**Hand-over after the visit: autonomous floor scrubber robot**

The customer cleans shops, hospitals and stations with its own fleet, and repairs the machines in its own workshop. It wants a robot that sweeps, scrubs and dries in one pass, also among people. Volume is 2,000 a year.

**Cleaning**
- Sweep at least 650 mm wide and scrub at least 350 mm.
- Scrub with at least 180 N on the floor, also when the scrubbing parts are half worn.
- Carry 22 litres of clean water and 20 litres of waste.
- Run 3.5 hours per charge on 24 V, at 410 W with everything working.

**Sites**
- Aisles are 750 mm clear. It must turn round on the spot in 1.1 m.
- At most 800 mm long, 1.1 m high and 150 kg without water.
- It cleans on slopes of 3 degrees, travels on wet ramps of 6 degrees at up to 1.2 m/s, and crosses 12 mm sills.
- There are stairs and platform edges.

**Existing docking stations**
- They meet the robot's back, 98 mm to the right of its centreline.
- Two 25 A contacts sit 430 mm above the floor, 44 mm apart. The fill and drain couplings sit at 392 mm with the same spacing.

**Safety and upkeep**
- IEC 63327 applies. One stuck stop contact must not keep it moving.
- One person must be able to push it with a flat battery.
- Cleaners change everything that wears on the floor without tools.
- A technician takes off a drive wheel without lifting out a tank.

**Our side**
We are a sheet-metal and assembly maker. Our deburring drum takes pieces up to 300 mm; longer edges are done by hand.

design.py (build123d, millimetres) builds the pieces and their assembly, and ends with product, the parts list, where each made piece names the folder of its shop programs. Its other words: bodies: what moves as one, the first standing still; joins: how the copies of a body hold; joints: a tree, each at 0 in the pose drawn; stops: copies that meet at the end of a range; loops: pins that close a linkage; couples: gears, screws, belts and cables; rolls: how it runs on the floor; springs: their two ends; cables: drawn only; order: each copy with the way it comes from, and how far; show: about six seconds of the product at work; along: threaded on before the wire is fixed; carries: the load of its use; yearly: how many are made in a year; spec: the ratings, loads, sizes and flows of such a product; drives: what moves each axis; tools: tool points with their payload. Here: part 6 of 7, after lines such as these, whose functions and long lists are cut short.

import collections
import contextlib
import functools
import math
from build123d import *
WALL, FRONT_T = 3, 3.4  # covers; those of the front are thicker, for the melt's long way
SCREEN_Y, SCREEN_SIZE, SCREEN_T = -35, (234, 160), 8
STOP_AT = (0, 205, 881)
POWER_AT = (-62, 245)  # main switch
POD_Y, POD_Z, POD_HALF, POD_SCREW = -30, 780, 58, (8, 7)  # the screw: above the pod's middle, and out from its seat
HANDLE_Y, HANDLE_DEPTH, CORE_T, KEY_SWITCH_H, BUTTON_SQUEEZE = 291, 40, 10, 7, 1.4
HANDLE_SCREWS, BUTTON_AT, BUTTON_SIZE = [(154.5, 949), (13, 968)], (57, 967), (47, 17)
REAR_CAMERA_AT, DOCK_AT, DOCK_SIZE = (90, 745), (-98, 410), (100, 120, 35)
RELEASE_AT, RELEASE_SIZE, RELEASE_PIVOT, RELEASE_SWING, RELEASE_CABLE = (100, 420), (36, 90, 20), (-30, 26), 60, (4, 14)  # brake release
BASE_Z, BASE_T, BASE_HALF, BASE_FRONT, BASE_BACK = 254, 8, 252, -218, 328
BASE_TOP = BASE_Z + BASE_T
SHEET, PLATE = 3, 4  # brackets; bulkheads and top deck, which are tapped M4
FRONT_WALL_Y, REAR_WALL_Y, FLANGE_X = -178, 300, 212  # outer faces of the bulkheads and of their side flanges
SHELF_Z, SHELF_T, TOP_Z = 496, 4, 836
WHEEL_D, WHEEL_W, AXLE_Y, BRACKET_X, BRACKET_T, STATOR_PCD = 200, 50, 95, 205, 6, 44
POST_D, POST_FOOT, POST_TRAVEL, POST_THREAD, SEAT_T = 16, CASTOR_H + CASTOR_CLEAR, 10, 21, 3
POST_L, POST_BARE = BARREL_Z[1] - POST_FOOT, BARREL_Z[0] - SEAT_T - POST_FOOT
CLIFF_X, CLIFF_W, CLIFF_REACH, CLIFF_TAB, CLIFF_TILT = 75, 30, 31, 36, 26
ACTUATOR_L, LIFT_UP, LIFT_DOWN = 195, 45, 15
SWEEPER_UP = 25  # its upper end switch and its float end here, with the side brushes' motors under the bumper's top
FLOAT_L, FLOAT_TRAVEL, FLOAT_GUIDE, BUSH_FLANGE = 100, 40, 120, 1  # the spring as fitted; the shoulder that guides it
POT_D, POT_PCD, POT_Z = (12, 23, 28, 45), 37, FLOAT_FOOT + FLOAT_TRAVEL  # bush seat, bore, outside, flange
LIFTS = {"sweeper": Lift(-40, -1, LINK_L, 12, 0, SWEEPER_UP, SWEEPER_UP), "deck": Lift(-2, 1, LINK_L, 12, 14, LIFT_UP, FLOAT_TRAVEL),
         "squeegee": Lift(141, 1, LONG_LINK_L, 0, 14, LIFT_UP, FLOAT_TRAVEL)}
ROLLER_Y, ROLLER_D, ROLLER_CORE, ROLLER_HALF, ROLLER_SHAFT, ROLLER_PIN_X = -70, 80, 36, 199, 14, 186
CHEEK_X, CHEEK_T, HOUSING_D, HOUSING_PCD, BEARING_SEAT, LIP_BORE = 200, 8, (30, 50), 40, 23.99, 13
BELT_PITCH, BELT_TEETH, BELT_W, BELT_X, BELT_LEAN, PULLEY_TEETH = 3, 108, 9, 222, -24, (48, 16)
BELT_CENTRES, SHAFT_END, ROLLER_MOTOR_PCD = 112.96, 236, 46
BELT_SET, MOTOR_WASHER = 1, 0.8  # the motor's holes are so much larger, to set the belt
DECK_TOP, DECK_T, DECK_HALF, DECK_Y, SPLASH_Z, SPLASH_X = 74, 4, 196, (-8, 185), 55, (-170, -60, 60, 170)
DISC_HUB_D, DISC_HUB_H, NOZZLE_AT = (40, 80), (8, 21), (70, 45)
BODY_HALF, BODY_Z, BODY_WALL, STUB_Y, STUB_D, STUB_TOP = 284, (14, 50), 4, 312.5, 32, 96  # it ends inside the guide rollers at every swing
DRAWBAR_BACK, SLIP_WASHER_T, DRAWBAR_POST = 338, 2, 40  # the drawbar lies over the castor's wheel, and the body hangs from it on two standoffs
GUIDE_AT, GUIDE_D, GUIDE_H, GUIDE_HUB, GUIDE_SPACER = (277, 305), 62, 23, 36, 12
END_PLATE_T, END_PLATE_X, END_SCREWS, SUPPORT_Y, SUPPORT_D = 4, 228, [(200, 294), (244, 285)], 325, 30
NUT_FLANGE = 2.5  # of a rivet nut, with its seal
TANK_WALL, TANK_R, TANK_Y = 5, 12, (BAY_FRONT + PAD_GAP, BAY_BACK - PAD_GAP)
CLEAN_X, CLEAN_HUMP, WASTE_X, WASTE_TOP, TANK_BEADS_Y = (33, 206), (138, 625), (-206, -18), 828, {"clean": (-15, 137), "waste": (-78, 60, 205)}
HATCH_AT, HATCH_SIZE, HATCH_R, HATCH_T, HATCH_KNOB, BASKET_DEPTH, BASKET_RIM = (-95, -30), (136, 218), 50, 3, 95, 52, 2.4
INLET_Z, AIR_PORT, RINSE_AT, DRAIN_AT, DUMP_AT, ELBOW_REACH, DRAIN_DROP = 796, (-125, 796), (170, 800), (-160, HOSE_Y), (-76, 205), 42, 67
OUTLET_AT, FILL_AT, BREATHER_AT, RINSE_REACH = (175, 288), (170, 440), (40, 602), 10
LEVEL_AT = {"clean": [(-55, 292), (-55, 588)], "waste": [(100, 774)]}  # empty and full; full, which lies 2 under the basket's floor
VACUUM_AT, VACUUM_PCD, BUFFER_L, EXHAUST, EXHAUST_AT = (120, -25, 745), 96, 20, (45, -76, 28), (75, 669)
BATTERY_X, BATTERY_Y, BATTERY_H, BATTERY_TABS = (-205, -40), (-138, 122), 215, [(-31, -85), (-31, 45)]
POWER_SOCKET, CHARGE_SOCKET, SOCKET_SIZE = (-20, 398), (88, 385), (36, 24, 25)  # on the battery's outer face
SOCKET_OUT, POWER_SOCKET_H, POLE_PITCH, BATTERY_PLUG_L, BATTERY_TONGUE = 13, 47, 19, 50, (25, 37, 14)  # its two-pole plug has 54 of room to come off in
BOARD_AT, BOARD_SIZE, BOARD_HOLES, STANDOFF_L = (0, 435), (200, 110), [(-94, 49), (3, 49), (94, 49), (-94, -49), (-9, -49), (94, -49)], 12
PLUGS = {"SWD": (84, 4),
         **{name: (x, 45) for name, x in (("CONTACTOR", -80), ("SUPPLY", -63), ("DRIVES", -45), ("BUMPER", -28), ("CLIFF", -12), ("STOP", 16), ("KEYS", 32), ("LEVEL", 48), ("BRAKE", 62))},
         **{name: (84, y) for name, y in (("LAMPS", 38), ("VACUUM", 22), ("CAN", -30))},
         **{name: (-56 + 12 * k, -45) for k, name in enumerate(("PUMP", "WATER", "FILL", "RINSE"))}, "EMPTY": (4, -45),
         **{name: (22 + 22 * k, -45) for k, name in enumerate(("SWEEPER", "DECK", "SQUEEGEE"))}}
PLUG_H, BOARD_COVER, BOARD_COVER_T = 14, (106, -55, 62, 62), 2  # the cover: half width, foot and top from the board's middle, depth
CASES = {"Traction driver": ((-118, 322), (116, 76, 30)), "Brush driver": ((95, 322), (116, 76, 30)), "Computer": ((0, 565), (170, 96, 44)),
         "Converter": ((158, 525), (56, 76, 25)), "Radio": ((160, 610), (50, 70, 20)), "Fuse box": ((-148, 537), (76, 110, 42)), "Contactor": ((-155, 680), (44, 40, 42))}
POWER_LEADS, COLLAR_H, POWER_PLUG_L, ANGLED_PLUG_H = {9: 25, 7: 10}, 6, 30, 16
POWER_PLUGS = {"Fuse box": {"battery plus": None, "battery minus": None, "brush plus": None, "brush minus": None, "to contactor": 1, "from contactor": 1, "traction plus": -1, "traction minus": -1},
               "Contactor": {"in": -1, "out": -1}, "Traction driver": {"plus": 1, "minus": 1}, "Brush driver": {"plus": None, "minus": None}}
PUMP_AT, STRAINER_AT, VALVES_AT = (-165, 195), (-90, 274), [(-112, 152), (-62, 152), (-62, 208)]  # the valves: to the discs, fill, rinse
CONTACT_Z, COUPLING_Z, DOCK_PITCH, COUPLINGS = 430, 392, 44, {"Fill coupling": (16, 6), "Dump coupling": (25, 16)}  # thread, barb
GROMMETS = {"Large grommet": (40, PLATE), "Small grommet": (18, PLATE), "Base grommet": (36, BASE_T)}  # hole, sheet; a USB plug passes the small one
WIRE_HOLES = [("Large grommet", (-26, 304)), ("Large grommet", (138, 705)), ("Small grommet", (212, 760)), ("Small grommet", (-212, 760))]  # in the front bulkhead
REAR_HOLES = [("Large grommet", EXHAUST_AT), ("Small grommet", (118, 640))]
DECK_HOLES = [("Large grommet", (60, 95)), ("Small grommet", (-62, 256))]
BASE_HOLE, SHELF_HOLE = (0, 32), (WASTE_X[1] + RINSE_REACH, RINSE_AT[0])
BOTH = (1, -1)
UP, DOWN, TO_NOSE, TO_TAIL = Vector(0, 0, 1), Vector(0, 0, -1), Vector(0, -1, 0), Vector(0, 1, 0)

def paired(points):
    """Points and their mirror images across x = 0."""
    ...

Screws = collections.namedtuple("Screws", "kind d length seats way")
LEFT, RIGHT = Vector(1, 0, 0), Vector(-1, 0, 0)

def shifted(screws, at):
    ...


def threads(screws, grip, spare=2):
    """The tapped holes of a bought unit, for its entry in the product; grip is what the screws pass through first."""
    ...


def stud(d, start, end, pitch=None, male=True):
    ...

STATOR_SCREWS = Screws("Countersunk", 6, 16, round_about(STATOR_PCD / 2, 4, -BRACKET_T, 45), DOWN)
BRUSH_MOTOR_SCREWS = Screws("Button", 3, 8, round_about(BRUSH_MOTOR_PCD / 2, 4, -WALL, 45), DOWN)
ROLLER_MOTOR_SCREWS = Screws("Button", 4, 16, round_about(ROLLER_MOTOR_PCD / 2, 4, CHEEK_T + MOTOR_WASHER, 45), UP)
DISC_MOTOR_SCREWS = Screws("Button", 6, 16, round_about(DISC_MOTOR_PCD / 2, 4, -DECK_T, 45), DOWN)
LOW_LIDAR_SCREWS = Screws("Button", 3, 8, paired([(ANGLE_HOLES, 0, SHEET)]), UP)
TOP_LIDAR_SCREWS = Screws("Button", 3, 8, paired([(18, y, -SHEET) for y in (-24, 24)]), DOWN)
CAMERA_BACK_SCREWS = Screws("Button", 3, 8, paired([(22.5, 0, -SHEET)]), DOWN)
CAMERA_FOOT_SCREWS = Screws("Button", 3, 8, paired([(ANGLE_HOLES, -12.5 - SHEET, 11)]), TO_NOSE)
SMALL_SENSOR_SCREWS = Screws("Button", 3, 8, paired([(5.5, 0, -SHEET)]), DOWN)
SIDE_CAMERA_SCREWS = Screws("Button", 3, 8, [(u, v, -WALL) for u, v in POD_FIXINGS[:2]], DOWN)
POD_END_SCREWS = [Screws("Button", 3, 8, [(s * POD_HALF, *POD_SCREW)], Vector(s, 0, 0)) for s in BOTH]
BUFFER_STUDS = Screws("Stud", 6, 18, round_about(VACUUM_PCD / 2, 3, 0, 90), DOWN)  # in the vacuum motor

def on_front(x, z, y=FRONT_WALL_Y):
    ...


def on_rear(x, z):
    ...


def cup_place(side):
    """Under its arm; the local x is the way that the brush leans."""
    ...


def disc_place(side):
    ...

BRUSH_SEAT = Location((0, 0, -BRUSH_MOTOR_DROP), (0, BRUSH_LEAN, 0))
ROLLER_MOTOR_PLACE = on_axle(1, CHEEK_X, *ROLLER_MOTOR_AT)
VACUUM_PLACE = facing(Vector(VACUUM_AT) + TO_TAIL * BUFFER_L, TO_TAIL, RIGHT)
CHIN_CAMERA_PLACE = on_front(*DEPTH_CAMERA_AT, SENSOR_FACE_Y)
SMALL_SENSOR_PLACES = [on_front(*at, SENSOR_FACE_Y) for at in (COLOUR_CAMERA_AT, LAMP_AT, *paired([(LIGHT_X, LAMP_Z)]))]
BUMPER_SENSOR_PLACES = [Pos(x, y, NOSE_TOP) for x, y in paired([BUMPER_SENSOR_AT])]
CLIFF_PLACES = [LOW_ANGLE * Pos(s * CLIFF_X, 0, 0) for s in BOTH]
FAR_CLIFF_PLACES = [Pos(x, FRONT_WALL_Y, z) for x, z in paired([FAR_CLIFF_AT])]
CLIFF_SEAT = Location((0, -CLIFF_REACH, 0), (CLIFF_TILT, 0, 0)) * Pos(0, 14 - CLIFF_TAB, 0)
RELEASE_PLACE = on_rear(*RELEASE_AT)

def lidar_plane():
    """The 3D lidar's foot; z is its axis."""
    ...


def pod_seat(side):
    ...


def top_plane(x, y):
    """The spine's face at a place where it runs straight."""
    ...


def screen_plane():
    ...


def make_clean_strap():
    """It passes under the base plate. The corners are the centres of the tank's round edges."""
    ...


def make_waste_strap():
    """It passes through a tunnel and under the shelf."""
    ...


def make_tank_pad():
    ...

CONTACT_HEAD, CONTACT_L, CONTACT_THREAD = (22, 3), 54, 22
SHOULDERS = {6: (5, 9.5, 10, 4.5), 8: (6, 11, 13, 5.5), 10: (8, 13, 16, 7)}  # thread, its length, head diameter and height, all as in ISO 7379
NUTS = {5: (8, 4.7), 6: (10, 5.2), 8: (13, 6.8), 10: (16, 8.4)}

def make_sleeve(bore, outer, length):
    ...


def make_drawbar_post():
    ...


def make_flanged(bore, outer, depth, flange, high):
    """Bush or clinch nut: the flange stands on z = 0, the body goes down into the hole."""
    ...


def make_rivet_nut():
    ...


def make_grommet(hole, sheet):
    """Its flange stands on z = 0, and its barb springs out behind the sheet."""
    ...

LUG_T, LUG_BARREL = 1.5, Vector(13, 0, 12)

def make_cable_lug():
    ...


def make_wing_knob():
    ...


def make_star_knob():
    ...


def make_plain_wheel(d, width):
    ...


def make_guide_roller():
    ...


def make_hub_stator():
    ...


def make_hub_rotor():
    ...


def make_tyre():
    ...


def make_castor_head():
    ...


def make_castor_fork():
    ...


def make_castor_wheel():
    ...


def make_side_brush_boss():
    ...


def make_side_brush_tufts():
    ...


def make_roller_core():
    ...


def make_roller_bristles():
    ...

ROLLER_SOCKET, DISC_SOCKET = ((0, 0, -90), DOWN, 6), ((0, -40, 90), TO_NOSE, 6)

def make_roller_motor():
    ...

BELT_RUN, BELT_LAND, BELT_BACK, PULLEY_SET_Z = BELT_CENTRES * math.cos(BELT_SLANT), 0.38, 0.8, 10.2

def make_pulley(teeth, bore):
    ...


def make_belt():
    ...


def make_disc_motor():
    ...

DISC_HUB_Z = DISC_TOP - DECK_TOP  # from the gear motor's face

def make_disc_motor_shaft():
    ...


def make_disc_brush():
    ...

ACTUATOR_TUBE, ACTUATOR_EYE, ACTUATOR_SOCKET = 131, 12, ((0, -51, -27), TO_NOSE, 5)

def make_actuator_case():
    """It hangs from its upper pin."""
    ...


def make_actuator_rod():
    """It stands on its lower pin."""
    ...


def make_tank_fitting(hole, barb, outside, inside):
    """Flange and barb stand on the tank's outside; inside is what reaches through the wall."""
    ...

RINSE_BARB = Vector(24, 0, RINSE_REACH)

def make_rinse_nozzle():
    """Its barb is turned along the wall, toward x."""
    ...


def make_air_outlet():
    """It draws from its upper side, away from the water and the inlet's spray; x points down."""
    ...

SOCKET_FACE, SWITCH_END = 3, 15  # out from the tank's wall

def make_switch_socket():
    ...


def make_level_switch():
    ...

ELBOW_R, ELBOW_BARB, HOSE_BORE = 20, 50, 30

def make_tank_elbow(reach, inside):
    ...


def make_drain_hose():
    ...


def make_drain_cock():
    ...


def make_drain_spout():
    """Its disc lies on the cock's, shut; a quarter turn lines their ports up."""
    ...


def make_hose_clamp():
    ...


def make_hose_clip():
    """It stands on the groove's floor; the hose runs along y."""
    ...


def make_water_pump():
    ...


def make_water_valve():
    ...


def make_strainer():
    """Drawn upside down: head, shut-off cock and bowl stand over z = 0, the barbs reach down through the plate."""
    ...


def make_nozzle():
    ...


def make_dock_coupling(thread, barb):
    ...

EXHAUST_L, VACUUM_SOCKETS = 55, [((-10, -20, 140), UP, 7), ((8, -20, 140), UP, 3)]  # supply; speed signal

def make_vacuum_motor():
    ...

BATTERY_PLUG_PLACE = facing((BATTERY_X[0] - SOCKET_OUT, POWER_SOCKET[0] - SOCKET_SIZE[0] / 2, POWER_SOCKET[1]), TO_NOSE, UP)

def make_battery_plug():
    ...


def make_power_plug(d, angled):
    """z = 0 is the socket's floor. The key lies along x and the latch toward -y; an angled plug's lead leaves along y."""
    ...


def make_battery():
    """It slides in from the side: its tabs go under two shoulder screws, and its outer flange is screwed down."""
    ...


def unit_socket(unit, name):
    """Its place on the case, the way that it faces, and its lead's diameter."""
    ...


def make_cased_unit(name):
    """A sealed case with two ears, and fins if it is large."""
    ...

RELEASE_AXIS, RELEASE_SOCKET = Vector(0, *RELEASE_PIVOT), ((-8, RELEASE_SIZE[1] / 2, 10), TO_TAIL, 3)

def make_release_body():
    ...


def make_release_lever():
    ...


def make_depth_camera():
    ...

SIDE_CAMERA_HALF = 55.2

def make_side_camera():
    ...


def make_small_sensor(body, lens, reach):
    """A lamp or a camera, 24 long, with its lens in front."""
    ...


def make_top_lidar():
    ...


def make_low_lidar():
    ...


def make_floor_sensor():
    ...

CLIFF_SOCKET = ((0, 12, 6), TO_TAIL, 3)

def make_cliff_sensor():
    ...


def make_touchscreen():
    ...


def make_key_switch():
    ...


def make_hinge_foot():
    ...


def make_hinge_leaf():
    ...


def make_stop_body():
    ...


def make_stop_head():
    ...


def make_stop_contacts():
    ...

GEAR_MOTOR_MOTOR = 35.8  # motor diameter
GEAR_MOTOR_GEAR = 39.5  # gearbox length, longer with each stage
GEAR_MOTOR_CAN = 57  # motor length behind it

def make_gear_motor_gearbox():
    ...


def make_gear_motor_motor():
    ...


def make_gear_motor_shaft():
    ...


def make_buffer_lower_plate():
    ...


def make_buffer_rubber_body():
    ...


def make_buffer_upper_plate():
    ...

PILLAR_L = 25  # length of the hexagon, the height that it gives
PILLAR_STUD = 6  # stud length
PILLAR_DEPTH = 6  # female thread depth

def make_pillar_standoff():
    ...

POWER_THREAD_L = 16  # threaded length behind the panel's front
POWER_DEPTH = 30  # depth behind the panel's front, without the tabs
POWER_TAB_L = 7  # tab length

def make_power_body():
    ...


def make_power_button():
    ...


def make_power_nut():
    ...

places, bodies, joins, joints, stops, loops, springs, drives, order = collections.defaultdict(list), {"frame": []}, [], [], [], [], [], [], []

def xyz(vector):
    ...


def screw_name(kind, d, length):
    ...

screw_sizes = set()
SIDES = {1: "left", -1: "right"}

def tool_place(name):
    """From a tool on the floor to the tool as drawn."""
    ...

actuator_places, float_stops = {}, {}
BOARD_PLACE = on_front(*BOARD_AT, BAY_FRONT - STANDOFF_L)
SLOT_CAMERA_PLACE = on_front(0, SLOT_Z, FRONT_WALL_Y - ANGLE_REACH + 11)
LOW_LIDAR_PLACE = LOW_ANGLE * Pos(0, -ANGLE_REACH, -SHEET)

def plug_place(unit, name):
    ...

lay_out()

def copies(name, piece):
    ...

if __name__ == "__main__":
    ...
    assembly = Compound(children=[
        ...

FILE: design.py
        *copies("Stop sleeve", make_sleeve(POST_D + 0.2, 22, POST_BARE - POST_TRAVEL)),  # Stop sleeve
        *copies("Float sleeve", make_sleeve(10.2, 16, FLOAT_L - SWEEPER_UP)),  # Float sleeve
        *copies("Drawbar post", make_drawbar_post()),  # Drawbar post
        *copies("Roller spacer", make_sleeve(8.2, 14, GUIDE_SPACER)),  # Roller spacer
        *copies("Large grommet", make_grommet(*GROMMETS["Large grommet"])),  # Large grommet
        *copies("Small grommet", make_grommet(*GROMMETS["Small grommet"])),  # Small grommet
        *copies("Base grommet", make_grommet(*GROMMETS["Base grommet"])),  # Base grommet
        *copies("Cable lug", make_cable_lug()),  # Cable lug
        *copies("Link bush", make_flanged(8.04, 10, 4.5, 15, 1)),  # Link bush
        *copies("Float bush", make_flanged(10.04, POT_D[0], 16, 18, BUSH_FLANGE)),  # Float bush
        *copies("Rivet nut", make_rivet_nut()),  # Rivet nut
        *copies("Bezel standoff", make_pillar_standoff()),  # Bezel standoff
        *copies("Wing knob", make_wing_knob()),  # Wing knob
        *copies("Star knob", make_star_knob()),  # Star knob

        *copies("Guide roller", make_guide_roller()),  # Guide roller
        *copies("Support wheel", make_plain_wheel(SUPPORT_D, 11.5)),  # Support wheel
        *copies("Hub stator", make_hub_stator()),  # Hub stator
        *copies("Hub rotor", make_hub_rotor()),  # Hub rotor
        *copies("Tyre", make_tyre()),  # Tyre
        *copies("Wheel brake", make_sleeve(25, 90, 10)),  # Wheel brake
        *copies("Wheel encoder", make_sleeve(70, 92, 4)),  # Wheel encoder
        *copies("Wheel bearing", make_sleeve(25, 37, 7)),  # Wheel bearing
        *copies("Castor head", make_castor_head()),  # Castor head
        *copies("Castor fork", make_castor_fork()),  # Castor fork
        *copies("Castor wheel", make_castor_wheel()),  # Castor wheel
        *copies("Brush gearbox", make_gear_motor_gearbox()),  # Brush gearbox
        *copies("Brush motor", make_gear_motor_motor()),  # Brush motor
        *copies("Brush motor shaft", make_gear_motor_shaft()),  # Brush motor shaft
        *copies("Side brush boss", make_side_brush_boss()),  # Side brush boss
        *copies("Side brush tufts", make_side_brush_tufts()),  # Side brush tufts
        *copies("Roller core", make_roller_core()),  # Roller core
        *copies("Roller bristles", make_roller_bristles()),  # Roller bristles
        *copies("Roller motor", make_roller_motor()),  # Roller motor
        *copies("Roller motor shaft", make_sleeve(0, 8, SHAFT_END - CHEEK_X + 10)),  # Roller motor shaft
        *copies("Roller pulley", make_pulley(PULLEY_TEETH[0], 10)),  # Roller pulley
        *copies("Motor pulley", make_pulley(PULLEY_TEETH[1], 8)),  # Motor pulley
        *copies("Belt", make_belt()),  # Belt
        *copies("Disc motor", make_disc_motor()),  # Disc motor
        *copies("Disc motor shaft", make_disc_motor_shaft()),  # Disc motor shaft
        *copies("Disc brush", make_disc_brush()),  # Disc brush
        *copies("Actuator case", make_actuator_case()),  # Actuator case
        *copies("Actuator rod", make_actuator_rod()),  # Actuator rod
        *copies("Tank barb", make_tank_fitting(12, 6, 20, TANK_WALL)),  # Tank barb
        *copies("Rinse nozzle", make_rinse_nozzle()),  # Rinse nozzle
        *copies("Air outlet", make_air_outlet()),  # Air outlet
        *copies("Dump barb", make_tank_fitting(22, 16, 25, TANK_WALL)),  # Dump barb
        *copies("Breather", make_tank_fitting(12, 12, 12, TANK_WALL)),  # Breather
        *copies("Inlet elbow", make_tank_elbow(ELBOW_REACH, 25)),  # Inlet elbow
        *copies("Drain elbow", make_tank_elbow(DRAIN_DROP, TANK_WALL)),  # Drain elbow
        *copies("Switch socket", make_switch_socket()),  # Switch socket
        *copies("Level switch", make_level_switch()),  # Level switch
        *copies("Clean strap", make_clean_strap()),  # Clean strap
        *copies("Waste strap", make_waste_strap()),  # Waste strap
        *copies("Tank pad", make_tank_pad()),  # Tank pad
        *copies("Drain hose", make_drain_hose()),  # Drain hose
        *copies("Drain cock", make_drain_cock()),  # Drain cock
        *copies("Drain spout", make_drain_spout()),  # Drain spout
        *copies("Hose clamp", make_hose_clamp()),  # Hose clamp
        *copies("Hose clip", make_hose_clip()),  # Hose clip
        *copies("Water pump", make_water_pump()),  # Water pump
        *copies("Water valve", make_water_valve()),  # Water valve
        *copies("Strainer", make_strainer()),  # Strainer
        *copies("Nozzle", make_nozzle()),  # Nozzle
        *copies("Fill coupling", make_dock_coupling(*COUPLINGS["Fill coupling"])),  # Fill coupling
        *copies("Dump coupling", make_dock_coupling(*COUPLINGS["Dump coupling"])),  # Dump coupling
        *copies("Vacuum motor", make_vacuum_motor()),  # Vacuum motor
        *copies("Foam sleeve", make_sleeve(87, 130, 60)),  # Foam sleeve
        *copies("Buffer foot", make_buffer_lower_plate()),  # Buffer foot
        *copies("Buffer rubber", make_buffer_rubber_body()),  # Buffer rubber
        *copies("Buffer head", make_buffer_upper_plate()),  # Buffer head
        *copies("Battery", make_battery()),  # Battery
        *copies("Battery plug", make_battery_plug()),  # Battery plug
        *copies("Straight plug 25", make_power_plug(9, False)),  # Straight plug 25
        *copies("Straight plug 10", make_power_plug(7, False)),  # Straight plug 10
        *copies("Angled plug 25", make_power_plug(9, True)),  # Angled plug 25
        *copies("Angled plug 10", make_power_plug(7, True)),  # Angled plug 10
        *copies("Traction driver", make_cased_unit("Traction driver")),  # Traction driver
        *copies("Brush driver", make_cased_unit("Brush driver")),  # Brush driver
        *copies("Computer", make_cased_unit("Computer")),  # Computer
        *copies("Converter", make_cased_unit("Converter")),  # Converter
        *copies("Radio", make_cased_unit("Radio")),  # Radio
        *copies("Fuse box", make_cased_unit("Fuse box")),  # Fuse box
        *copies("Contactor", make_cased_unit("Contactor")),  # Contactor
        *copies("Release body", make_release_body()),  # Release body
        *copies("Release lever", make_release_lever()),  # Release lever
        *copies("Depth camera", make_depth_camera()),  # Depth camera
        *copies("Side camera", make_side_camera()),  # Side camera
        *copies("Colour camera", make_small_sensor(22, 12, 31)),  # Colour camera
        *copies("Lamp", make_small_sensor(20, 15, 28)),  # Lamp
        *copies("Top lidar", make_top_lidar()),  # Top lidar
        *copies("Low lidar", make_low_lidar()),  # Low lidar
        *copies("Bumper sensor", make_floor_sensor()),  # Bumper sensor
        *copies("Cliff sensor", make_cliff_sensor()),  # Cliff sensor
        *copies("Touchscreen", make_touchscreen()),  # Touchscreen
        *copies("Key switch", make_key_switch()),  # Key switch
        *copies("Hinge foot", make_hinge_foot()),  # Hinge foot
        *copies("Hinge leaf", make_hinge_leaf()),  # Hinge leaf
        *copies("Power body", make_power_body()),  # Power body
        *copies("Power button", make_power_button()),  # Power button
        *copies("Power nut", make_power_nut()),  # Power nut
        *copies("Stop body", make_stop_body()),  # Stop body
        *copies("Stop head", make_stop_head()),  # Stop head
        *copies("Stop nut", make_sleeve(22, 29, 6)),  # Stop nut
        *copies("Stop contacts", make_stop_contacts()),  # Stop contacts
    ])


# ---------------------------------------------------------------- Product
def made(material, finish, *names, **more):
    return {name: {"folder": name.lower().replace(" ", "_"), "material": material, "finish": finish, **more} for name in names}


def bought(text, material, finish, grams, **more):
    return {"bought": text, "material": material, "finish": finish, "grams": grams, **more}


STANDARDS = {"Cap": "ISO4762 M", "Button": "ISO7380 M", "Countersunk": "ISO10642 M", "Set": "ISO4026 M", "Tapping": "TAPPING "}
HUB_MOTOR = "brushless hub motor 200 x 50, 24 V 200 W, 10 N m, with encoder, a lead with a sealed plug, and a spring brake with cable release"
CASTOR = "low machine castor, polyurethane wheel 75 x 25, M10 stud, 100 high, 100 kg"
COCK = "quarter-turn drain cock for a 36 mm hose, with a turning spout, a seal and detents"
BEARING = "sealed stainless ball bearing 6901-2RS, 12 x 24 x 6"
BRUSH_MOTOR, BUFFER = "planetary gear motor 36 mm, 24 V, 110 rpm, 1.5 N m", "rubber buffer mount 20 x 20 M6, two studs 18 mm"
MAIN_SWITCH = "panel push button 19 mm, latching, flush, 5 A"
ROLLER_MOTOR = "sealed brushless motor 57 mm, 24 V 80 W, 2500 rpm, with Hall sensors"
DISC_MOTOR = "sealed brushless gear motor 90 mm, 24 V 100 W, 15 to 1, 200 rpm, with Hall sensors"
ACTUATOR = f"sealed self-locking linear actuator 24 V 20 W, 500 N, 10 mm/s, stroke {LIFT_UP + LIFT_DOWN}, with potentiometer and adjustable end switches"
RELEASE = "over-centre brake release lever for two Bowden cables, with stops at 0 and 60 degrees and a 24 V switch"
SIDE_BRUSH, ROLLER_BRUSH = "side brush 330, twelve nylon tufts, with a steel ring for a magnetic hub", f"cylinder brush {ROLLER_D} x 398, nylon on a PP core, bore 14"
HINGE, STOP_BUTTON = "torque hinge on an upright foot, 2.5 N m, with stops at 0 and 80 degrees", "mushroom stop switch for a 22 mm panel hole, flat 30 mm head, twist release, 2 NC"
BLACK, STEEL, BRIGHT = "black plastic", "zinc steel", "stainless steel"

pieces = {
    **made("PC-ABS", "#7c828e plastic", "Front shell", "Bumper"),
    **made("PC-ABS", "#8d929b plastic", "Skirt left", "Skirt right"),
    **made("PC-ABS", "#c9cacc plastic", "Upper side left", "Upper side right", "Lower side left", "Lower side right", "Rear cover", "Lid", "Console"),
    **made("PC-ABS", "#2f2f30 plastic", "Front panel", "Camera bezel", "Handle front", "Handle back"),
    **made("PC-ABS", "#3a3a3c plastic", "Head cover", "Recess liner"),
    **made("PC-ABS", "#58585b plastic", "Camera pod"),
    **made("PC", "white plastic", "Light strip left", "Light strip right"),
    **made("silicone", "#f5f000 rubber", "Handle button"),
    **made("TPE", "#f5f000 plastic", "Filler cap"),
    **made("mild steel S235", "black paint", "Base plate", "Nose frame", "Front bulkhead", "Rear bulkhead", "Shelf", "Top deck", "Skirt stay", "Bridge",
           "Sensor angle", "Sensor bracket", "Lidar seat", "Vacuum hanger", "Handle core", "Bumper bar", "Sweeper hood", "Drive cheek", "Idle cheek",
           "Nose stay", "Castor bracket", "Cliff bracket", "Tray rail", "Brush arm left", "Brush arm right"),
    **made("structural steel S355", "black paint", "Wheel bracket"),
    **made("stainless steel 304", BRIGHT, "Link", "Long link", "Deck plate", "Splash strip", "Front strip", "Rear strip", "Drawbar", "End plate left", "End plate right"),
    **made("stainless steel 303", BRIGHT, "Roller shaft"),
    **made("hardened shaft steel", "chrome", "Castor post"),
    **made("aluminium 6061-T6", "aluminium", "Hanger", "Short tower", "Long tower", "Clevis", "Bumper post", "Bearing housing", "Disc hub", "Castor guide", "Float fork", "Spring pot", "Hub cone"),
    **made("aluminium A380", "black paint", "Squeegee body"),
    **made("stainless steel 304", BRIGHT, "Float spring", "Soft spring", "Castor spring", "Bumper spring", "Centring spring"),
    **made("rubber NR", "#7a2426 rubber", "Front blade", "Rear blade"),
    **made("rubber EPDM", "black rubber", "Splash flap", "Sweeper lip"),
    **made("foam", "dark grey foam", "Hatch gasket"),
    **made("PA6-GF30", BLACK, "Brush cup"),
    **made("aluminium 6061-T6", "#2b2b2c paint", "Brush hub"),
    **made("acetal (POM)", BLACK, "Dock block"),
    **made("ABS", BLACK, "Litter tray", "Belt guard"),
    **made("ABS V0", BLACK, "Board cover"),
    **made("PP", "grey plastic", "Basket"),
    **made("HDPE", "#d8d8d2 plastic", "Clean tank", "Waste tank"),
    **made("HDPE", "#58585b plastic", "Filler neck"),
    **made("SAN", "clear", "Hatch"),
    **made("brass C360", "brass", "Charge contact", threads=stud(8, -CONTACT_L, CONTACT_THREAD - CONTACT_L)),
    **made("FR4", "green", "Control board"),
    **{screw_name(*size): {"bought": f"{STANDARDS[size[0]]}{size[1]}x{size[2]}", "material": BRIGHT, "finish": "blackened steel" if size[1] < 5 else BRIGHT}
       for size in sorted(screw_sizes) if size[0] in STANDARDS},
    "Thumb screw M4x10": bought("knurled thumb screw DIN 653 M4 x 10, stainless, with anti-seize", BRIGHT, BRIGHT, 6, threads=stud(4, 0, -10)),
    **{f"Shoulder screw {d}x{length}": bought(f"stainless shoulder screw {d} x {length}, M{SHOULDERS[d][0]}", BRIGHT, BRIGHT, grams, threads=stud(SHOULDERS[d][0], 0, -SHOULDERS[d][1]))
       for d, length, grams in ((8, 6, 10), (8, 8, 10), (8, 12, 12), (8, 45, 25), (10, FLOAT_GUIDE, 88))},
    "Shoulder screw 6x20": bought("shoulder screw 6 x 20, M5, hardened 12.9, zinc-plated", "alloy steel 12.9", "steel", 8, threads=stud(5, 0, -SHOULDERS[6][1])),  # stainless would gall in the rod's eye
    **{f"Nut M{d}": {"bought": f"ISO4032 M{d}", "material": BRIGHT} for d in NUTS},
    **{f"Washer M{d}": {"bought": f"ISO7089 M{d}", "material": BRIGHT} for d in (4, 8)},
    "Post washer": bought("large washer ISO 7094 M10, 11 x 34 x 3", BRIGHT, BRIGHT, 19),
    "Spring seat": bought("washer 17 x 34 x 3", BRIGHT, BRIGHT, 16),
    "Slip washer": bought("plastic washer 8.4 x 24 x 2", "PA6", "white plastic", 1),
    "Clinch nut": {"bought": "CLINCH M6"},
    "Clinch standoff": {"bought": f"STANDOFF M3x{STANDOFF_L}"},
    "Drive pin": bought("grooved dowel ISO 8740 4 x 28", BRIGHT, BRIGHT, 3),
    "Hub pin": bought("grooved dowel ISO 8740 6 x 16", BRIGHT, BRIGHT, 4),
    "Dowel": bought("half-length grooved dowel ISO 8741 4 x 12", BRIGHT, BRIGHT, 1.2),
    "Magnet": {"bought": "MAGNET 10x3"},
    "Bearing inner ring": bought(BEARING, BRIGHT, BRIGHT, 4),
    "Bearing outer ring": bought(BEARING, BRIGHT, BRIGHT, 7),
    "Shaft seal": bought("rotary shaft seal 14 x 24 x 7, type AS with dust lip, nbr", "rubber", "black rubber", 4),
    "Ball bush": bought("sealed stainless linear ball bush 16 x 28 x 37, LM16UU, 774 N", BRIGHT, BRIGHT, 69),
    "Stop sleeve": bought("spacer sleeve 16.2 x 22 x 40", "PA6", BLACK, 8),
    "Float sleeve": bought("spacer sleeve 10.2 x 16 x 75", "PA6", BLACK, 10),
    "Drawbar post": bought("male-female hexagon standoff M8 x 40 + 14, 13 across flats, stainless", BRIGHT, BRIGHT, 46,
                           threads=stud(8, 0, -14) + stud(8, DRAWBAR_POST, DRAWBAR_POST - 16, male=False)),
    "Roller spacer": bought("spacer sleeve 8.2 x 14 x 12", "PA6", BLACK, 2),
    **{name: bought(f"snap-in cable bush for a {hole} mm hole in {sheet} mm plate", "rubber EPDM", "black rubber", hole / 15) for name, (hole, sheet) in GROMMETS.items()},
    "Cable lug": bought("right-angle cable lug 6 mm2, M8", "copper", "tin", 6),
    "Link bush": bought("flanged plain bush 8 x 10 x 5.5, flange 15, plastic", "filled pa6 with solid lubricant", "dark grey plastic", 0.4),
    "Float bush": bought("flanged plain bush 10 x 12 x 17, flange 18, plastic", "filled pa6 with solid lubricant", "dark grey plastic", 1),
    "Rivet nut": bought("closed rivet nut M6 with a seal, for plastic tanks", BRIGHT, BRIGHT, 5, threads=stud(6, NUT_FLANGE, -14, male=False)),
    "Bezel standoff": bought("male-female hexagon standoff M3 x 25 + 6, 5.5 across flats, brass", "brass", "brass", 5.57,
                             threads=stud(3, -0.75, -PILLAR_STUD) + stud(3, PILLAR_L, PILLAR_L - PILLAR_DEPTH, male=False)),
    "Wing knob": bought("wing knob 36, M6 x 16 stud", "PA6", "#f5f000 plastic", 12, threads=stud(6, 0, -16)),
    "Star knob": bought("star knob 40, M8x20 stud, DIN 6336", "PA6", BLACK, 30, threads=stud(8, 0, -20)),
    "Guide roller": bought("polyurethane guide roller 62 x 23, hub 32.6 long, bore 8", "polyurethane", "#2b2b2c plastic", 85),
    "Support wheel": bought("polyurethane wheel 30 x 11, bore 8", "polyurethane", "#2b2b2c plastic", 9),
    "Hub stator": bought(HUB_MOTOR, "steel and copper", "steel", 2400, threads=threads(STATOR_SCREWS, BRACKET_T)),
    "Hub rotor": bought(HUB_MOTOR, "aluminium, steel and magnets", "black paint", 1800),
    "Tyre": bought(HUB_MOTOR, "polyurethane", "#2b2b2c rubber", 600),
    "Wheel brake": bought(HUB_MOTOR, "steel", "steel", 420),
    "Wheel encoder": bought(HUB_MOTOR, "FR4", "green", 25),
    "Wheel bearing": bought(HUB_MOTOR, "bearing steel", "steel", 22),
    "Castor head": bought(CASTOR, STEEL, STEEL, 63, threads=stud(10, 0, 15)),
    "Castor fork": bought(CASTOR, STEEL, "black paint", 135),
    "Castor wheel": bought(CASTOR, "polyurethane", "#2b2b2c plastic", 120),
    "Brush gearbox": bought(BRUSH_MOTOR, "steel and zinc", "steel", 181.7, threads=threads(shifted(BRUSH_MOTOR_SCREWS, Rot(180, 0, 0)), WALL)),
    "Brush motor": bought(BRUSH_MOTOR, STEEL, "grey zinc steel", 215),
    "Brush motor shaft": bought(BRUSH_MOTOR, "steel C45", "steel", 11),
    "Side brush boss": bought(SIDE_BRUSH, "PP and steel", BLACK, 15),
    "Side brush tufts": bought(SIDE_BRUSH, "nylon bristles", BLACK, 10, flexible=True),
    "Roller core": bought(ROLLER_BRUSH, "PP", BLACK, 480),
    "Roller bristles": bought(ROLLER_BRUSH, "nylon bristles", BLACK, 100, flexible=True),
    "Roller motor": bought(ROLLER_MOTOR, "steel and aluminium", "black paint", 950, threads=threads(ROLLER_MOTOR_SCREWS, CHEEK_T + MOTOR_WASHER)),
    "Roller motor shaft": bought(ROLLER_MOTOR, "steel C45", "steel", 18),
    "Roller pulley": bought("timing pulley HTD 3M, 48 teeth, 9 mm belt, bore 10", "aluminium", "aluminium", 62, threads=threads(Screws("Set", 4, 5, [(12, 0, PULLEY_SET_Z)], LEFT), 0)),
    "Motor pulley": bought("timing pulley HTD 3M, 16 teeth, 9 mm belt, bore 8", "aluminium", "aluminium", 12, threads=threads(Screws("Set", 4, 5, [(11, 0, PULLEY_SET_Z)], LEFT), 0)),
    "Belt": bought("timing belt round-tooth 3 mm, 9 wide, endless, 324 long, 108 teeth", "rubber", "black rubber", 7, flexible=True),
    "Disc motor": bought(DISC_MOTOR, "steel and aluminium", "black paint", 2400, threads=threads(DISC_MOTOR_SCREWS, DECK_T)),
    "Disc motor shaft": bought(DISC_MOTOR, "steel C45", "steel", 70, threads=stud(6, DISC_HUB_Z + 1, DISC_HUB_Z + 17, male=False)),
    "Disc brush": bought("disc brush 198, PP tufts, with a steel ring for a magnetic hub", "PP and steel", "#2b2b2c plastic", 620),
    "Actuator case": bought(ACTUATOR, "aluminium and steel", "aluminium", 680),
    "Actuator rod": bought(ACTUATOR, BRIGHT, BRIGHT, 110),
    "Tank barb": bought("spin-weld tank fitting, 6 mm barb", "HDPE", "white plastic", 2),
    "Rinse nozzle": bought("spin-weld tank spray nozzle, 6 mm elbow barb", "HDPE", "white plastic", 4),
    "Air outlet": bought("spin-weld air outlet 32 mm with demister screen and float shut-off", "HDPE", "white plastic", 25),
    "Dump barb": bought("spin-weld tank fitting, 16 mm barb", "HDPE", "white plastic", 5),
    "Breather": bought("spin-weld tank breather with a membrane", "HDPE", "white plastic", 3),
    "Inlet elbow": bought("weld-in tank elbow with a spout, 30 mm barb", "HDPE", "white plastic", 21),
    "Drain elbow": bought("long weld-in tank elbow, 30 mm barb", "HDPE", "white plastic", 22),
    "Switch socket": bought("spin-weld tank socket M16 x 1.5", "HDPE", "white plastic", 6, threads=stud(16, SOCKET_FACE, -17, 1.5, male=False)),
    "Level switch": bought("float level switch 24 V, M16 x 1.5, with seal", "PP", "white plastic", 20, threads=stud(16, 0, -20, 1.5)),
    "Clean strap": bought("lashing strap 25 mm with cam buckle, 1.2 m", "polyester webbing", "black fabric", 75, flexible=True),
    "Waste strap": bought("lashing strap 25 mm with cam buckle, 0.8 m", "polyester webbing", "black fabric", 60, flexible=True),
    "Tank pad": bought("self-adhesive EPDM foam pad 120 x 60 x 10", "foam", "dark grey foam", 10),
    "Hose clamp": bought("worm-drive hose clamp DIN 3017 25-40, 9 wide", BRIGHT, BRIGHT, 16),
    "Drain hose": bought("ribbed drain hose 36 with plain ends", "rubber EPDM", "#2b2b2c rubber", 85, flexible=True),
    "Drain cock": bought(COCK, "PVC", "#2b2b2c plastic", 30),
    "Drain spout": bought(COCK, "PVC", "#2b2b2c plastic", 15),
    "Hose clip": bought("spring clip for 41 mm hose, M3", "PA6", BLACK, 2, flexible=True, threads=stud(3, 0, 3.4, male=False)),
    "Water pump": bought("diaphragm pump 24 V 20 W, 2 l/min", "steel and PP", BLACK, 620),
    "Water valve": bought("solenoid valve 2/2 for water, 24 V 5 W, 6 mm barbs", "PP and steel", BLACK, 90),
    "Strainer": bought("water strainer with shut-off cock and screw-on bowl, 6 mm barbs", "PP", "clear", 70),
    "Nozzle": bought("hose nipple M10 with 6 mm barb", "brass", "brass", 12, threads=stud(10, 0, -14)),
    **{name: bought(f"self-sealing water coupling M{thread} x 1.5, {barb} mm barb", "acetal", "white plastic", thread, threads=stud(thread, 0, -41, 1.5))
       for name, (thread, barb) in COUPLINGS.items()},
    "Vacuum motor": bought("brushless bypass vacuum motor 24 V 250 W with driver and a PWM speed input", "steel and aluminium", "aluminium", 1900, threads=threads(BUFFER_STUDS, 0)),
    "Foam sleeve": bought("acoustic foam sleeve 87 x 130 x 60", "foam", "dark grey foam", 15),
    "Buffer foot": bought(BUFFER, STEEL, STEEL, 8.6, threads=stud(6, 0, -18)),
    "Buffer rubber": bought(BUFFER, "rubber, 55 shore a", "black rubber", 5.6, flexible=True),
    "Buffer head": bought(BUFFER, STEEL, STEEL, 8.6, threads=stud(6, BUFFER_L, BUFFER_L + 18)),
    "Battery": bought("lithium iron phosphate battery 24 V 60 Ah with a 150 A protection board, thermistor, switch input and a 25 A charge port", "steel case", "#30343a paint", 15000),
    "Battery plug": bought("two-pole battery plug 150 A, keyed, for 25 mm2", "PC and copper", "grey plastic", 110),
    **{f"{kind} plug {area}": bought(f"{kind.lower()} single-pole power plug, sealed, keyed and latched, for {area} mm2", "PA6", BLACK, 4 + area)
       for kind in ("Straight", "Angled") for area in POWER_LEADS.values()},
    "Traction driver": bought("dual brushless servo driver 24 V, 2 x 30 A peak, CAN, with brake outputs and safe torque off, IP65", "aluminium", "aluminium", 380),
    "Brush driver": bought("brush driver 24 V, three brushless channels of 15 A peak and two brushed of 3 A, CAN, safe torque off, IP65", "aluminium", "aluminium", 360),
    "Computer": bought("fanless navigation computer 12 V 35 W with inertial unit, IP65", "aluminium", "black paint", 950),
    "Converter": bought("DC converter 24 V to 12 V, 100 W, IP67", "aluminium", "aluminium", 210),
    "Radio": bought("LTE and WLAN radio module 12 V 4 W, IP65", "aluminium", "black paint", 90),
    "Fuse box": bought("sealed fuse box with a 150 A minus bar, a 125 A main fuse, two branches of 10 A, and switched ones of 60, 60 and 15 A, IP65", "PA6", BLACK, 320),
    "Contactor": bought("sealed contactor 24 V, 150 A, coil 4 W, with mirror contact and sense leads, IP66", "PA6", BLACK, 260),
    "Release body": bought(RELEASE, "PA6 and steel", BLACK, 130),
    "Release lever": bought(RELEASE, "PA6", BLACK, 20),
    "Depth camera": bought("USB depth camera 5 V 2 W, 90 x 25 x 22", "aluminium", "#18181a plastic", 72, threads=threads(CAMERA_BACK_SCREWS, SHEET) + threads(CAMERA_FOOT_SCREWS, SHEET)),
    "Side camera": bought("angled USB depth camera 5 V 2 W", "aluminium", "#18181a plastic", 80,
                          threads=threads(SIDE_CAMERA_SCREWS, WALL) + [hole for screws in POD_END_SCREWS for hole in threads(screws, POD_HALF - SIDE_CAMERA_HALF)]),
    "Colour camera": bought("USB colour camera 5 V 1 W", "aluminium", "#18181a plastic", 20, threads=threads(SMALL_SENSOR_SCREWS, SHEET)),
    "Lamp": bought("LED lamp 24 V 2 W", "aluminium", "#9a9a94 plastic", 16, threads=threads(SMALL_SENSOR_SCREWS, SHEET)),
    "Top lidar": bought("3D lidar 12 V 7 W, Ethernet", "aluminium", "#141416 plastic", 265, threads=threads(TOP_LIDAR_SCREWS, SHEET)),
    "Low lidar": bought("2D lidar 5 V 2 W, USB", "PC", "#141416 plastic", 50, threads=threads(LOW_LIDAR_SCREWS, SHEET)),
    "Bumper sensor": bought("inductive proximity switch 24 V, 8 mm range", "PBT", BLACK, 15),
    "Cliff sensor": bought("multi-zone time-of-flight cliff sensor 24 V, 45 degree field, 2 m range, IP65", "PC", BLACK, 10),
    "Touchscreen": bought("touchscreen 10 inch, 12 V 6 W", "glass", "#3a3a3c plastic", 420),
    "Key switch": bought("sealed tactile switch 11 x 11 x 7", "PA6", BLACK, 1),
    "Hinge foot": bought(HINGE, "zinc die-cast", "black paint", 75),
    "Hinge leaf": bought(HINGE, "zinc die-cast", "black paint", 30),
    "Power body": bought(MAIN_SWITCH, "stainless steel 304", BRIGHT, 21.6, threads=stud(19, 0, -POWER_THREAD_L, 1)),
    "Power button": bought(MAIN_SWITCH, "stainless steel 304", BRIGHT, 3.6),
    "Power nut": bought(MAIN_SWITCH, "nickel brass", "nickel", 4.2, threads=stud(19, -2, -5, 1, male=False)),
    "Stop body": bought(STOP_BUTTON, "PA6", BLACK, 14, threads=stud(22, -13, -0.5, 1.5)),
    "Stop head": bought(STOP_BUTTON, "PA6", "#f01818 plastic", 9),
    "Stop nut": bought(STOP_BUTTON, "PA6", "grey plastic", 4, threads=stud(22, 0, 6, 1.5, male=False)),
    "Stop contacts": bought(STOP_BUTTON, "PA6", "grey plastic", 28),
}

# ---------------------------------------------------------------- Cables and hoses
# Rails
#   Battery, 24 V 60 Ah, 29.2 V when full, 132 A peak; the main switch works its protection board. Plus and minus run in 25 mm2 to the fuse box: plus to its
#   125 A slow fuse, minus to its bar, from which every branch takes its return. Charged with 25 A from the dock's contacts, which are dead until it finds the charger.
#   Drive rail, 24 V, 121 A peak, behind the 150 A contactor: traction driver (60 A peak) and brush driver (51 A), each on a 60 A fuse and 10 mm2;
#   vacuum motor (10.4 A) on a 15 A fuse and 2.5 mm2. The board charges this rail through a resistor, for a second at most, before it closes the contactor.
#   Board rail, 24 V 6 A, on a 10 A fuse and 1.5 mm2; its relay feeds lifts, pump and valves.
#   12 V 8 A from the converter, which has a 10 A fuse and 1.5 mm2: computer, and from its ports radio, 3D lidar and touchscreen; 5 V by USB: cameras and 2D lidar.
# Stop
#   The button's first contact feeds the contactor's coil. Its second grounds the relay, which also gives both drivers their safe-torque-off supply.
#   Either one stops the drives and sets the brakes. The board reads both, and the contactor's mirror contact, and doesn't start again if one of them sticks.
#   The lever at the back opens both brakes by cable, without power; its switch bars driving meanwhile.
# Loads
#   Hub motors, 30 A peak, with their encoders and brakes: traction driver, one cable each round the base plate's front edge.
#   Roller and disc motors, 15 A peak, with Hall sensors, and side brush motors, 3 A: brush driver, likewise.
#   Actuators, 2 A, with their potentiometers: the board's three H bridges and three analogue inputs. Pump, valves, lamps, contactor coil: its protected low-side switches, behind resettable fuses.
#   Vacuum motor: a seventh switch gives its PWM input; it stands still without that signal, and when "waste full" opens.
#   Bumper, cliff, level and brake switches and handle keys: its inputs; each side's near and far cliff sensors lie in series. Computer, board and drivers share one CAN bus.
# Water and air
#   Clean tank, strainer with its cock, pump, water valve, two nozzles. Squeegee, hose, basket, waste tank, air outlet, vacuum motor, rear vents.
#   From the dock: fill valve to the clean tank, rinse valve to the waste tank. To the dock: dump coupling, which is shut until the dock's probe opens it.
# Each lead ends in a keyed plug; those on the board are sealed too, but for its supply. The small plugs, tees, small hose clamps and cable ties aren't drawn
RED, DARK, BLUE, CLEAR_TUBE = "red rubber", "black rubber", "blue rubber", "#9cc4dc plastic"
BEND, UNDER_Z = 3.05, BASE_Z - 14  # a bend's radius in diameters; the lane under the base plate
cables = []


def runs(corners):
    """Bodies, points and the ways between them. A corner lies on the frame, or is (body, point); None keeps the last corner's value."""
    carriers, points = [], []
    for corner in corners:
        body, at = corner if isinstance(corner, tuple) and isinstance(corner[0], str) else ("frame", corner)
        carriers.append(body)
        points.append(Vector(*(old if new is None else new for old, new in zip(points[-1] if points else at, at))))
    return carriers, points, [(b - a).normalized() for a, b in zip(points, points[1:])]


def cable(d, finish, through):
    cables.append({"d": d, "finish": finish, "through": [[body, xyz(at), xyz(way)] for body, at, way in through]})


def lead(d, finish, *corners):
    """Straight from corner to corner, with a bend at each."""
    carriers, points, ways = runs(corners)
    through = [(carriers[0], points[0], ways[0])]
    for body, at, come, go in zip(carriers[1:], points[1:], ways, ways[1:]):
        reach = BEND * d * math.tan(math.radians(come.get_angle(go)) / 2)
        through += [(body, at - come * reach, come), (body, at + go * reach, go)] if reach > 0.5 else []
    cable(d, finish, [*through, (carriers[-1], points[-1], ways[-1])])


def hose(d, finish, *corners):
    """A ribbed hose, in one curve through the points."""
    carriers, points, legs = runs(corners)
    cable(d, finish, zip(carriers, points, [(a + b).normalized() for a, b in zip([legs[0], *legs], [*legs, legs[-1]])]))


def port(at, way, reach=20, body="frame"):
    """A cable's end, and its first corner."""
    return [(body, Vector(at)), (body, Vector(at) + Vector(way) * reach)]


def to(ends):
    return ends[::-1]


def plugged(at, socket, reach, body="frame"):
    """In the socket of a unit that stands at that place."""
    point, way, _ = socket
    return port((at * Pos(point)).position, (Rot(at.orientation) * Pos(way)).position, reach, body)


def case(unit, name, reach=8):
    return plugged(on_front(*CASES[unit][0]), unit_socket(unit, name), reach)


def header(name, y, z):
    """From a plug on the board out to the plane y, and down to z, which lies under the cover."""
    at = (BOARD_PLACE * Pos(*PLUGS[name], 1.6 + PLUG_H)).position
    return [at, Vector(at.X, y, at.Z), Vector(at.X, y, z)]


def power_plug(unit, name, reach=12):
    """Where the lead leaves a plug."""
    end = ((0, POWER_PLUG_L, COLLAR_H + ANGLED_PLUG_H / 2), TO_TAIL) if POWER_PLUGS[unit][name] else ((0, 0, COLLAR_H + POWER_PLUG_L), UP)
    return plugged(plug_place(unit, name), (*end, None), reach)


def charge_port(up, reach):
    return port((BATTERY_X[0] - SOCKET_OUT, CHARGE_SOCKET[0] + SOCKET_SIZE[0] / 2, CHARGE_SOCKET[1] + up), TO_TAIL, reach)

def wire_power():
    for pole, finish, side in (("plus", RED, 1), ("minus", DARK, -1)):
        start, end = (BATTERY_PLUG_PLACE * Pos(side * POLE_PITCH / 2, 0, BATTERY_PLUG_L)).position, power_plug("Fuse box", f"battery {pole}")[0]
        lead(9, finish, start, (None, end[1].Y, None), (end[1].X, None, None), end)
        lead(7, finish, *power_plug("Fuse box", f"traction {pole}"), *to(power_plug("Traction driver", pole)))
    lead(7, RED, *power_plug("Fuse box", "brush plus", 76), (-48, None, None), *to(power_plug("Brush driver", "plus", 16)))
    lead(7, DARK, *power_plug("Fuse box", "brush minus"), (None, -199, 370), (-58, None, None), *to(power_plug("Brush driver", "minus", 22)))
    lead(9, RED, *power_plug("Fuse box", "to contactor"), *to(power_plug("Contactor", "in")))
    lead(9, RED, *power_plug("Fuse box", "from contactor"), *to(power_plug("Contactor", "out")))
    lead(5, DARK, *case("Fuse box", "board", 17), (None, None, 368), *to(header("SUPPLY", -219, 368)))
    lead(5, DARK, *case("Fuse box", "converter"), *to(case("Converter", "in")))
    lead(5, DARK, *case("Converter", "out"), *to(case("Computer", "supply")))
    lead(5, DARK, *header("CONTACTOR", -226, 362), (-112, None, None), (None, None, 610), *to(case("Contactor", "coil", 26)))
    supply = plugged(VACUUM_PLACE, VACUUM_SOCKETS[0], 40)
    lead(7, DARK, *case("Fuse box", "vacuum"), (124, None, None), (None, None, 640), (130, None, 696), (None, -150, None), (130, -80, 650), (None, supply[1][1].Y, None), *to(supply))
    for lug, finish, side in zip(places["Cable lug"], (RED, DARK), BOTH):
        lead(6, finish, *port((lug * Pos(LUG_BARREL)).position, TO_NOSE, 24), (-160, 245, 424 + 6 * side), *to(charge_port(6 * side, 105)))
    switch, (x, y) = top_plane(*POWER_AT), DECK_HOLES[1][1]
    lead(3, DARK, *port(switch.offset(-POWER_DEPTH - POWER_TAB_L).origin, -switch.z_dir, 5), (x, y, 848), (None, None, 820), (-216, None, None), (None, 238, 700),
         *to(charge_port(0, 132)))
    lead(3, BLUE, *case("Computer", "bus", 28), (None, None, 346), *to(header("CAN", -214, 346)))
    lead(5, BLUE, *header("DRIVES", -234, 348), *to(case("Traction driver", "bus in", 26)))
    lead(5, BLUE, *case("Traction driver", "bus out", 20), *to(case("Brush driver", "bus in", 20)))
    lead(4, DARK, *case("Computer", "radio"), *to(case("Radio", "port")))


def into_hub(side, y):
    """Down the wheel's bracket, and in its slot to the stator."""
    return [(side * (BRACKET_X - 10), y, UNDER_Z), (None, None, 185), (side * (BRACKET_X + 2), None, 135), (None, None, WHEEL_D / 2 + 10)]


def wire_drives():
    """The last run to a tool hangs in a slack bow, for the lift's stroke."""
    for side, word in SIDES.items():
        across = [(175, None, None)] * (side > 0)
        lead(8, DARK, *case("Traction driver", f"{word} wheel", 38), *across, (None, None, UNDER_Z), (None, -150, None), (side * (BRACKET_X - 10), -20, None), *into_hub(side, AXLE_Y - 3))
        across = [(None, None, 268), (-110, None, None)] * (side < 0)
        lead(6, DARK, *case("Brush driver", f"{word} disc", 26), *across, (side * 142, None, UNDER_Z), (None, -70, None), (side * 170, -8, 215),
             *to(plugged(tool_place("deck") * disc_place(side), DISC_SOCKET, 55, "deck")))
        top = tool_place("sweeper") * cup_place(side) * BRUSH_SEAT * Pos(-0.33 * GEAR_MOTOR_MOTOR, 0, GEAR_MOTOR_GEAR + GEAR_MOTOR_CAN + 3)
        lead(4, DARK, *case("Brush driver", f"{word} brush", 18), (side * 160, None, None), (None, None, 150), (side * 185, -234, 135), *to(port(top.position, TO_TAIL, 18, "sweeper")))
        outlet = RELEASE_PLACE * Pos(-side * RELEASE_CABLE[0], -RELEASE_SIZE[1] / 2, RELEASE_CABLE[1])
        lead(5, DARK, outlet.position, (None, None, UNDER_Z), (None, 124, None), (side * (BRACKET_X - 35), None, None), *into_hub(side, AXLE_Y + 4))  # the brake's Bowden cable
    lead(6, DARK, *case("Brush driver", "roller", 26), (None, None, UNDER_Z), (None, -62, None), (62, None, 215), *to(plugged(tool_place("sweeper") * ROLLER_MOTOR_PLACE, ROLLER_SOCKET, 48, "sweeper")))


def into_bay(name, y, x, z):
    """From a plug at the board's lower edge through the bulkhead, into the lane beside the battery."""
    return [*header(name, y, 368), (x, None, z), (None, -155, None)]


def wire_bay():
    for name, z in zip(LIFTS, (311, 304, 297)):
        end = plugged(actuator_places[name], ACTUATOR_SOCKET, 20, f"{name} actuator")
        lead(5, DARK, *into_bay(name.upper(), -219, -20, z), (None, end[1][1].Y, None), (-22, None, 370), *to(end))
    tops = {"PUMP": (*PUMP_AT, BASE_TOP + 54), **{name: (*at, BASE_TOP + 48) for name, at in zip(("WATER", "FILL", "RINSE"), VALVES_AT)}}
    for (name, (x, y, z)), (across, low), high in zip(tops.items(), ((-37, 311), (-33, 314), (-29, 311), (-25, 318)), (354, 350, 342, 346)):
        lead(3, DARK, *into_bay(name, -213, across, low), (None, -60, high), (None, 130, None), (x, None, None), (None, y, None), (None, None, z))
    y, z = LEVEL_AT["clean"][0]
    lead(3, DARK, *into_bay("EMPTY", -213, -27, z), *to(port((CLEAN_X[0] - SWITCH_END, y, z), RIGHT, 45)))


def over_tank(name, k):
    """Round the cover, up past the computer, and through the bulkhead over the clean tank; k counts the leads that lie side by side."""
    return [*header(name, -225, 375 - 4 * k), (128 + 4 * k, None, None), (None, None, 712), (None, -160, None)]


def wire_head():
    signal, hollow = plugged(VACUUM_PLACE, VACUUM_SOCKETS[1], 30), HANDLE_Y + 11
    lead(3, DARK, *over_tank("VACUUM", 0), (112, -100, 650), (None, signal[1][1].Y, None), *to(signal))
    x, z = REAR_HOLES[1][1]
    lead(3, DARK, *over_tank("BRAKE", 1), (x, -100, z), (None, REAR_WALL_Y + 14, None), *to(plugged(RELEASE_PLACE, RELEASE_SOCKET, 40)))
    lead(3, DARK, *over_tank("LEVEL", 2), (20, -100, 660), *to(port((CLEAN_X[0] - SWITCH_END, *LEVEL_AT["clean"][1]), RIGHT, 18)))
    lead(3, DARK, *over_tank("LEVEL", 3), (36, -90, 712), (None, 40, None), *to(port((WASTE_X[1] + SWITCH_END, *LEVEL_AT["waste"][0]), LEFT, 14)))
    keys = [port((key_x, HANDLE_Y - CORE_T / 2, key_z), TO_TAIL, CORE_T + 6) for key_x, key_z in paired([BUTTON_AT])]
    lead(3, DARK, *over_tank("KEYS", 4), (41, -90, 712), (None, 150, None), (130, 262, 790), (148, 284, 826), (149, 294, 842), (160, hollow, 858), (170, None, 895), (161, None, 960), *to(keys[0]))
    lead(3, DARK, *keys[0], (14, hollow, BUTTON_AT[1] + 11), (-14, None, None), *to(keys[1]))
    lead(4, DARK, *over_tank("STOP", 5), (46, -90, 712), (None, 100, None), (48, 180, 800), *to(port(Vector(STOP_AT) + (5, 0, -47), DOWN, 18)))
    lead(4, DARK, *case("Computer", "rear camera", 89), (136, None, None), (None, -162, None), (46, -110, None), (None, 160, None), *to(port(on_rear(*REAR_CAMERA_AT).position, TO_NOSE, 50)))
    screen, (x, y) = screen_plane().from_local_coords((60, 60, -SCREEN_T)), DECK_HOLES[0][1]
    lead(5, DARK, *case("Computer", "screen", 94), (145, None, None), (None, -160, None), (50, -100, 722), (48, 20, 760), (None, y - 4, 812), (x, y + 8, 864), *to(port(screen, DOWN, 24, "lid")))
    lead(4, DARK, *case("Computer", "slot camera", 22), *to(port(SLOT_CAMERA_PLACE.position + LEFT * 35, TO_TAIL, 22)))
    lead(4, DARK, *case("Computer", "chin camera", 100), *to(port(CHIN_CAMERA_PLACE.position, TO_TAIL, 43)))
    lead(5, DARK, *case("Computer", "top lidar", 67), (-15, None, 720), (None, None, 770), *to(port(lidar_plane().origin, -lidar_plane().z_dir, 40)))
    colour, *lamps = (at.position for at in SMALL_SENSOR_PLACES)
    lead(4, DARK, *case("Computer", "colour camera", 107), *to(port(colour, TO_TAIL, 43)))
    tee = (140, -186, 790)
    lead(3, DARK, *header("LAMPS", -231, 375), (158, None, None), (None, None, 660), (None, tee[1], 730), (tee[0], None, 765), tee)
    for at in lamps:
        lead(3, DARK, tee, (None, None, 804 + 3 * (at.Z > tee[2])), (at.X / 2 + 70, None, None), *to(port(at, TO_TAIL, 30)))
    x, z = WIRE_HOLES[2][1]
    for side, word in SIDES.items():
        lead(4, DARK, *case("Computer", f"{word} camera", 125), (side * x, -198, z), (None, -140, None), *to(port(pod_seat(side).origin, -pod_seat(side).z_dir, 20)))


def wire_nose():
    lead(4, DARK, *case("Computer", "low lidar", 37), (45, None, 315), (None, -241, 280), (None, None, 220), *to(port((0, LOW_LIDAR_PLACE.position.Y + 20, 220), TO_TAIL, 18)))
    for side, sensor, near, far in zip(BOTH, BUMPER_SENSOR_PLACES, CLIFF_PLACES, FAR_CLIFF_PLACES):
        lead(3, DARK, *header("BUMPER", -231, 372), (None, -253, 350), (side * 100, None, 336), (None, None, 262), (side * 125, -228, 228), (None, None, 140), *to(plugged(sensor, ((0, -5, 12), UP, 3), 23)))
        lead(3, DARK, *header("CLIFF", -231, 364), (None, -253, 342), (side * CLIFF_X, None, 328), (None, None, 275), *to(plugged(near * CLIFF_SEAT, CLIFF_SOCKET, 10)))
        lead(3, DARK, *header("CLIFF", -237, 357), (side * 114, None, None), (None, None, 630), (side * 121, -214, 660), (None, None, 694), *to(plugged(far * CLIFF_SEAT, CLIFF_SOCKET, 12)))


def barb(at, along, high, reach):
    """On top of a water unit, so far along x from its middle."""
    return port((at[0] + along, at[1], BASE_TOP + high), UP, reach)


def lay_hoses():
    (water, fill, rinse), head = VALVES_AT, (PUMP_AT[0], PUMP_AT[1] + 55)
    inlet, outlet = (Vector(DOCK_AT[0] - side * DOCK_PITCH / 2, REAR_WALL_Y + DOCK_SIZE[2] - 55, COUPLING_Z) for side in BOTH)
    lead(8, CLEAR_TUBE, *port((CLEAN_X[0] - 20, *OUTLET_AT), RIGHT, 42), (None, STRAINER_AT[1], BASE_TOP + 44), *to(barb(STRAINER_AT, 10, 14, 30)))
    lead(8, CLEAR_TUBE, *barb(STRAINER_AT, -10, 14, 86), *to(barb(head, 12, 70, 30)))
    lead(8, CLEAR_TUBE, *barb(head, -12, 70, 30), *to(barb(water, -15.5, 34, 66)))
    tee = (-29, 85, 290)
    lead(8, CLEAR_TUBE, *barb(water, 15.5, 34, 32), (tee[0], 122, None), tee)
    for side, (x, y) in zip(BOTH, paired([NOZZLE_AT])):
        lead(8, CLEAR_TUBE, tee, (None, 72 + 5 * side, 282), (side * 4.2, BASE_HOLE[1], 294), (None, None, BASE_Z - 11), (x, None, None), (None, 0, 185),
             *to(port((tool_place("deck") * Pos(x, y, DECK_TOP + 20)).position, UP, 28, "deck")))
    for valve, reach in ((fill, 45), (rinse, 30)):
        lead(8, CLEAR_TUBE, *port(inlet, TO_NOSE, reach), *to(barb(valve, -15.5, 34, 48)))
    lead(8, CLEAR_TUBE, *barb(fill, 15.5, 34, 84), *to(port((CLEAN_X[0] - 20, *FILL_AT), RIGHT, 60)))
    lead(8, CLEAR_TUBE, *barb(rinse, 15.5, 34, 124), *to(port((*SHELF_HOLE, RINSE_AT[1] - RINSE_BARB.X), DOWN, 306)))
    lead(20, CLEAR_TUBE, (*DUMP_AT, SHELF_Z + SHELF_T - 25), (None, None, COUPLING_Z), outlet)
    barb_x = WASTE_X[1] + ELBOW_REACH
    hose(38, DARK, *port((0, STUB_Y, STUB_TOP), UP, 40, "squeegee swing"), (4, STUB_Y, 260), (8, STUB_Y, 500), (9, 304, 630), (16, 235, 735), *to(port((barb_x, HATCH_AT[1] + ELBOW_BARB, INLET_Z), TO_TAIL, 90)))
    cable(36, DARK, [("frame", (WASTE_X[1] + 30, *AIR_PORT), LEFT), ("frame", Vector(VACUUM_AT) + TO_NOSE * 16, TO_TAIL)])
    lead(35, DARK, (VACUUM_PLACE * Pos(EXHAUST) * Pos(0, 0, EXHAUST_L)).position, on_rear(*EXHAUST_AT).position + TO_TAIL * 3)


for run in (wire_power, wire_drives, wire_bay, wire_head, wire_nose, lay_hoses):
    run()

SEATED = {f"{name} float": 0 for name in LIFTS}
PRESSED = {key: value for name, lift in LIFTS.items() for key, value in ((f"{name} lift", -lift.raised - lift.press), (f"{name} float", lift.press))}
WORK = {"roll": 500, "roller": 1440, "left disc": 1080, "right disc": 1080, "left side brush": 720, "right side brush": 720}
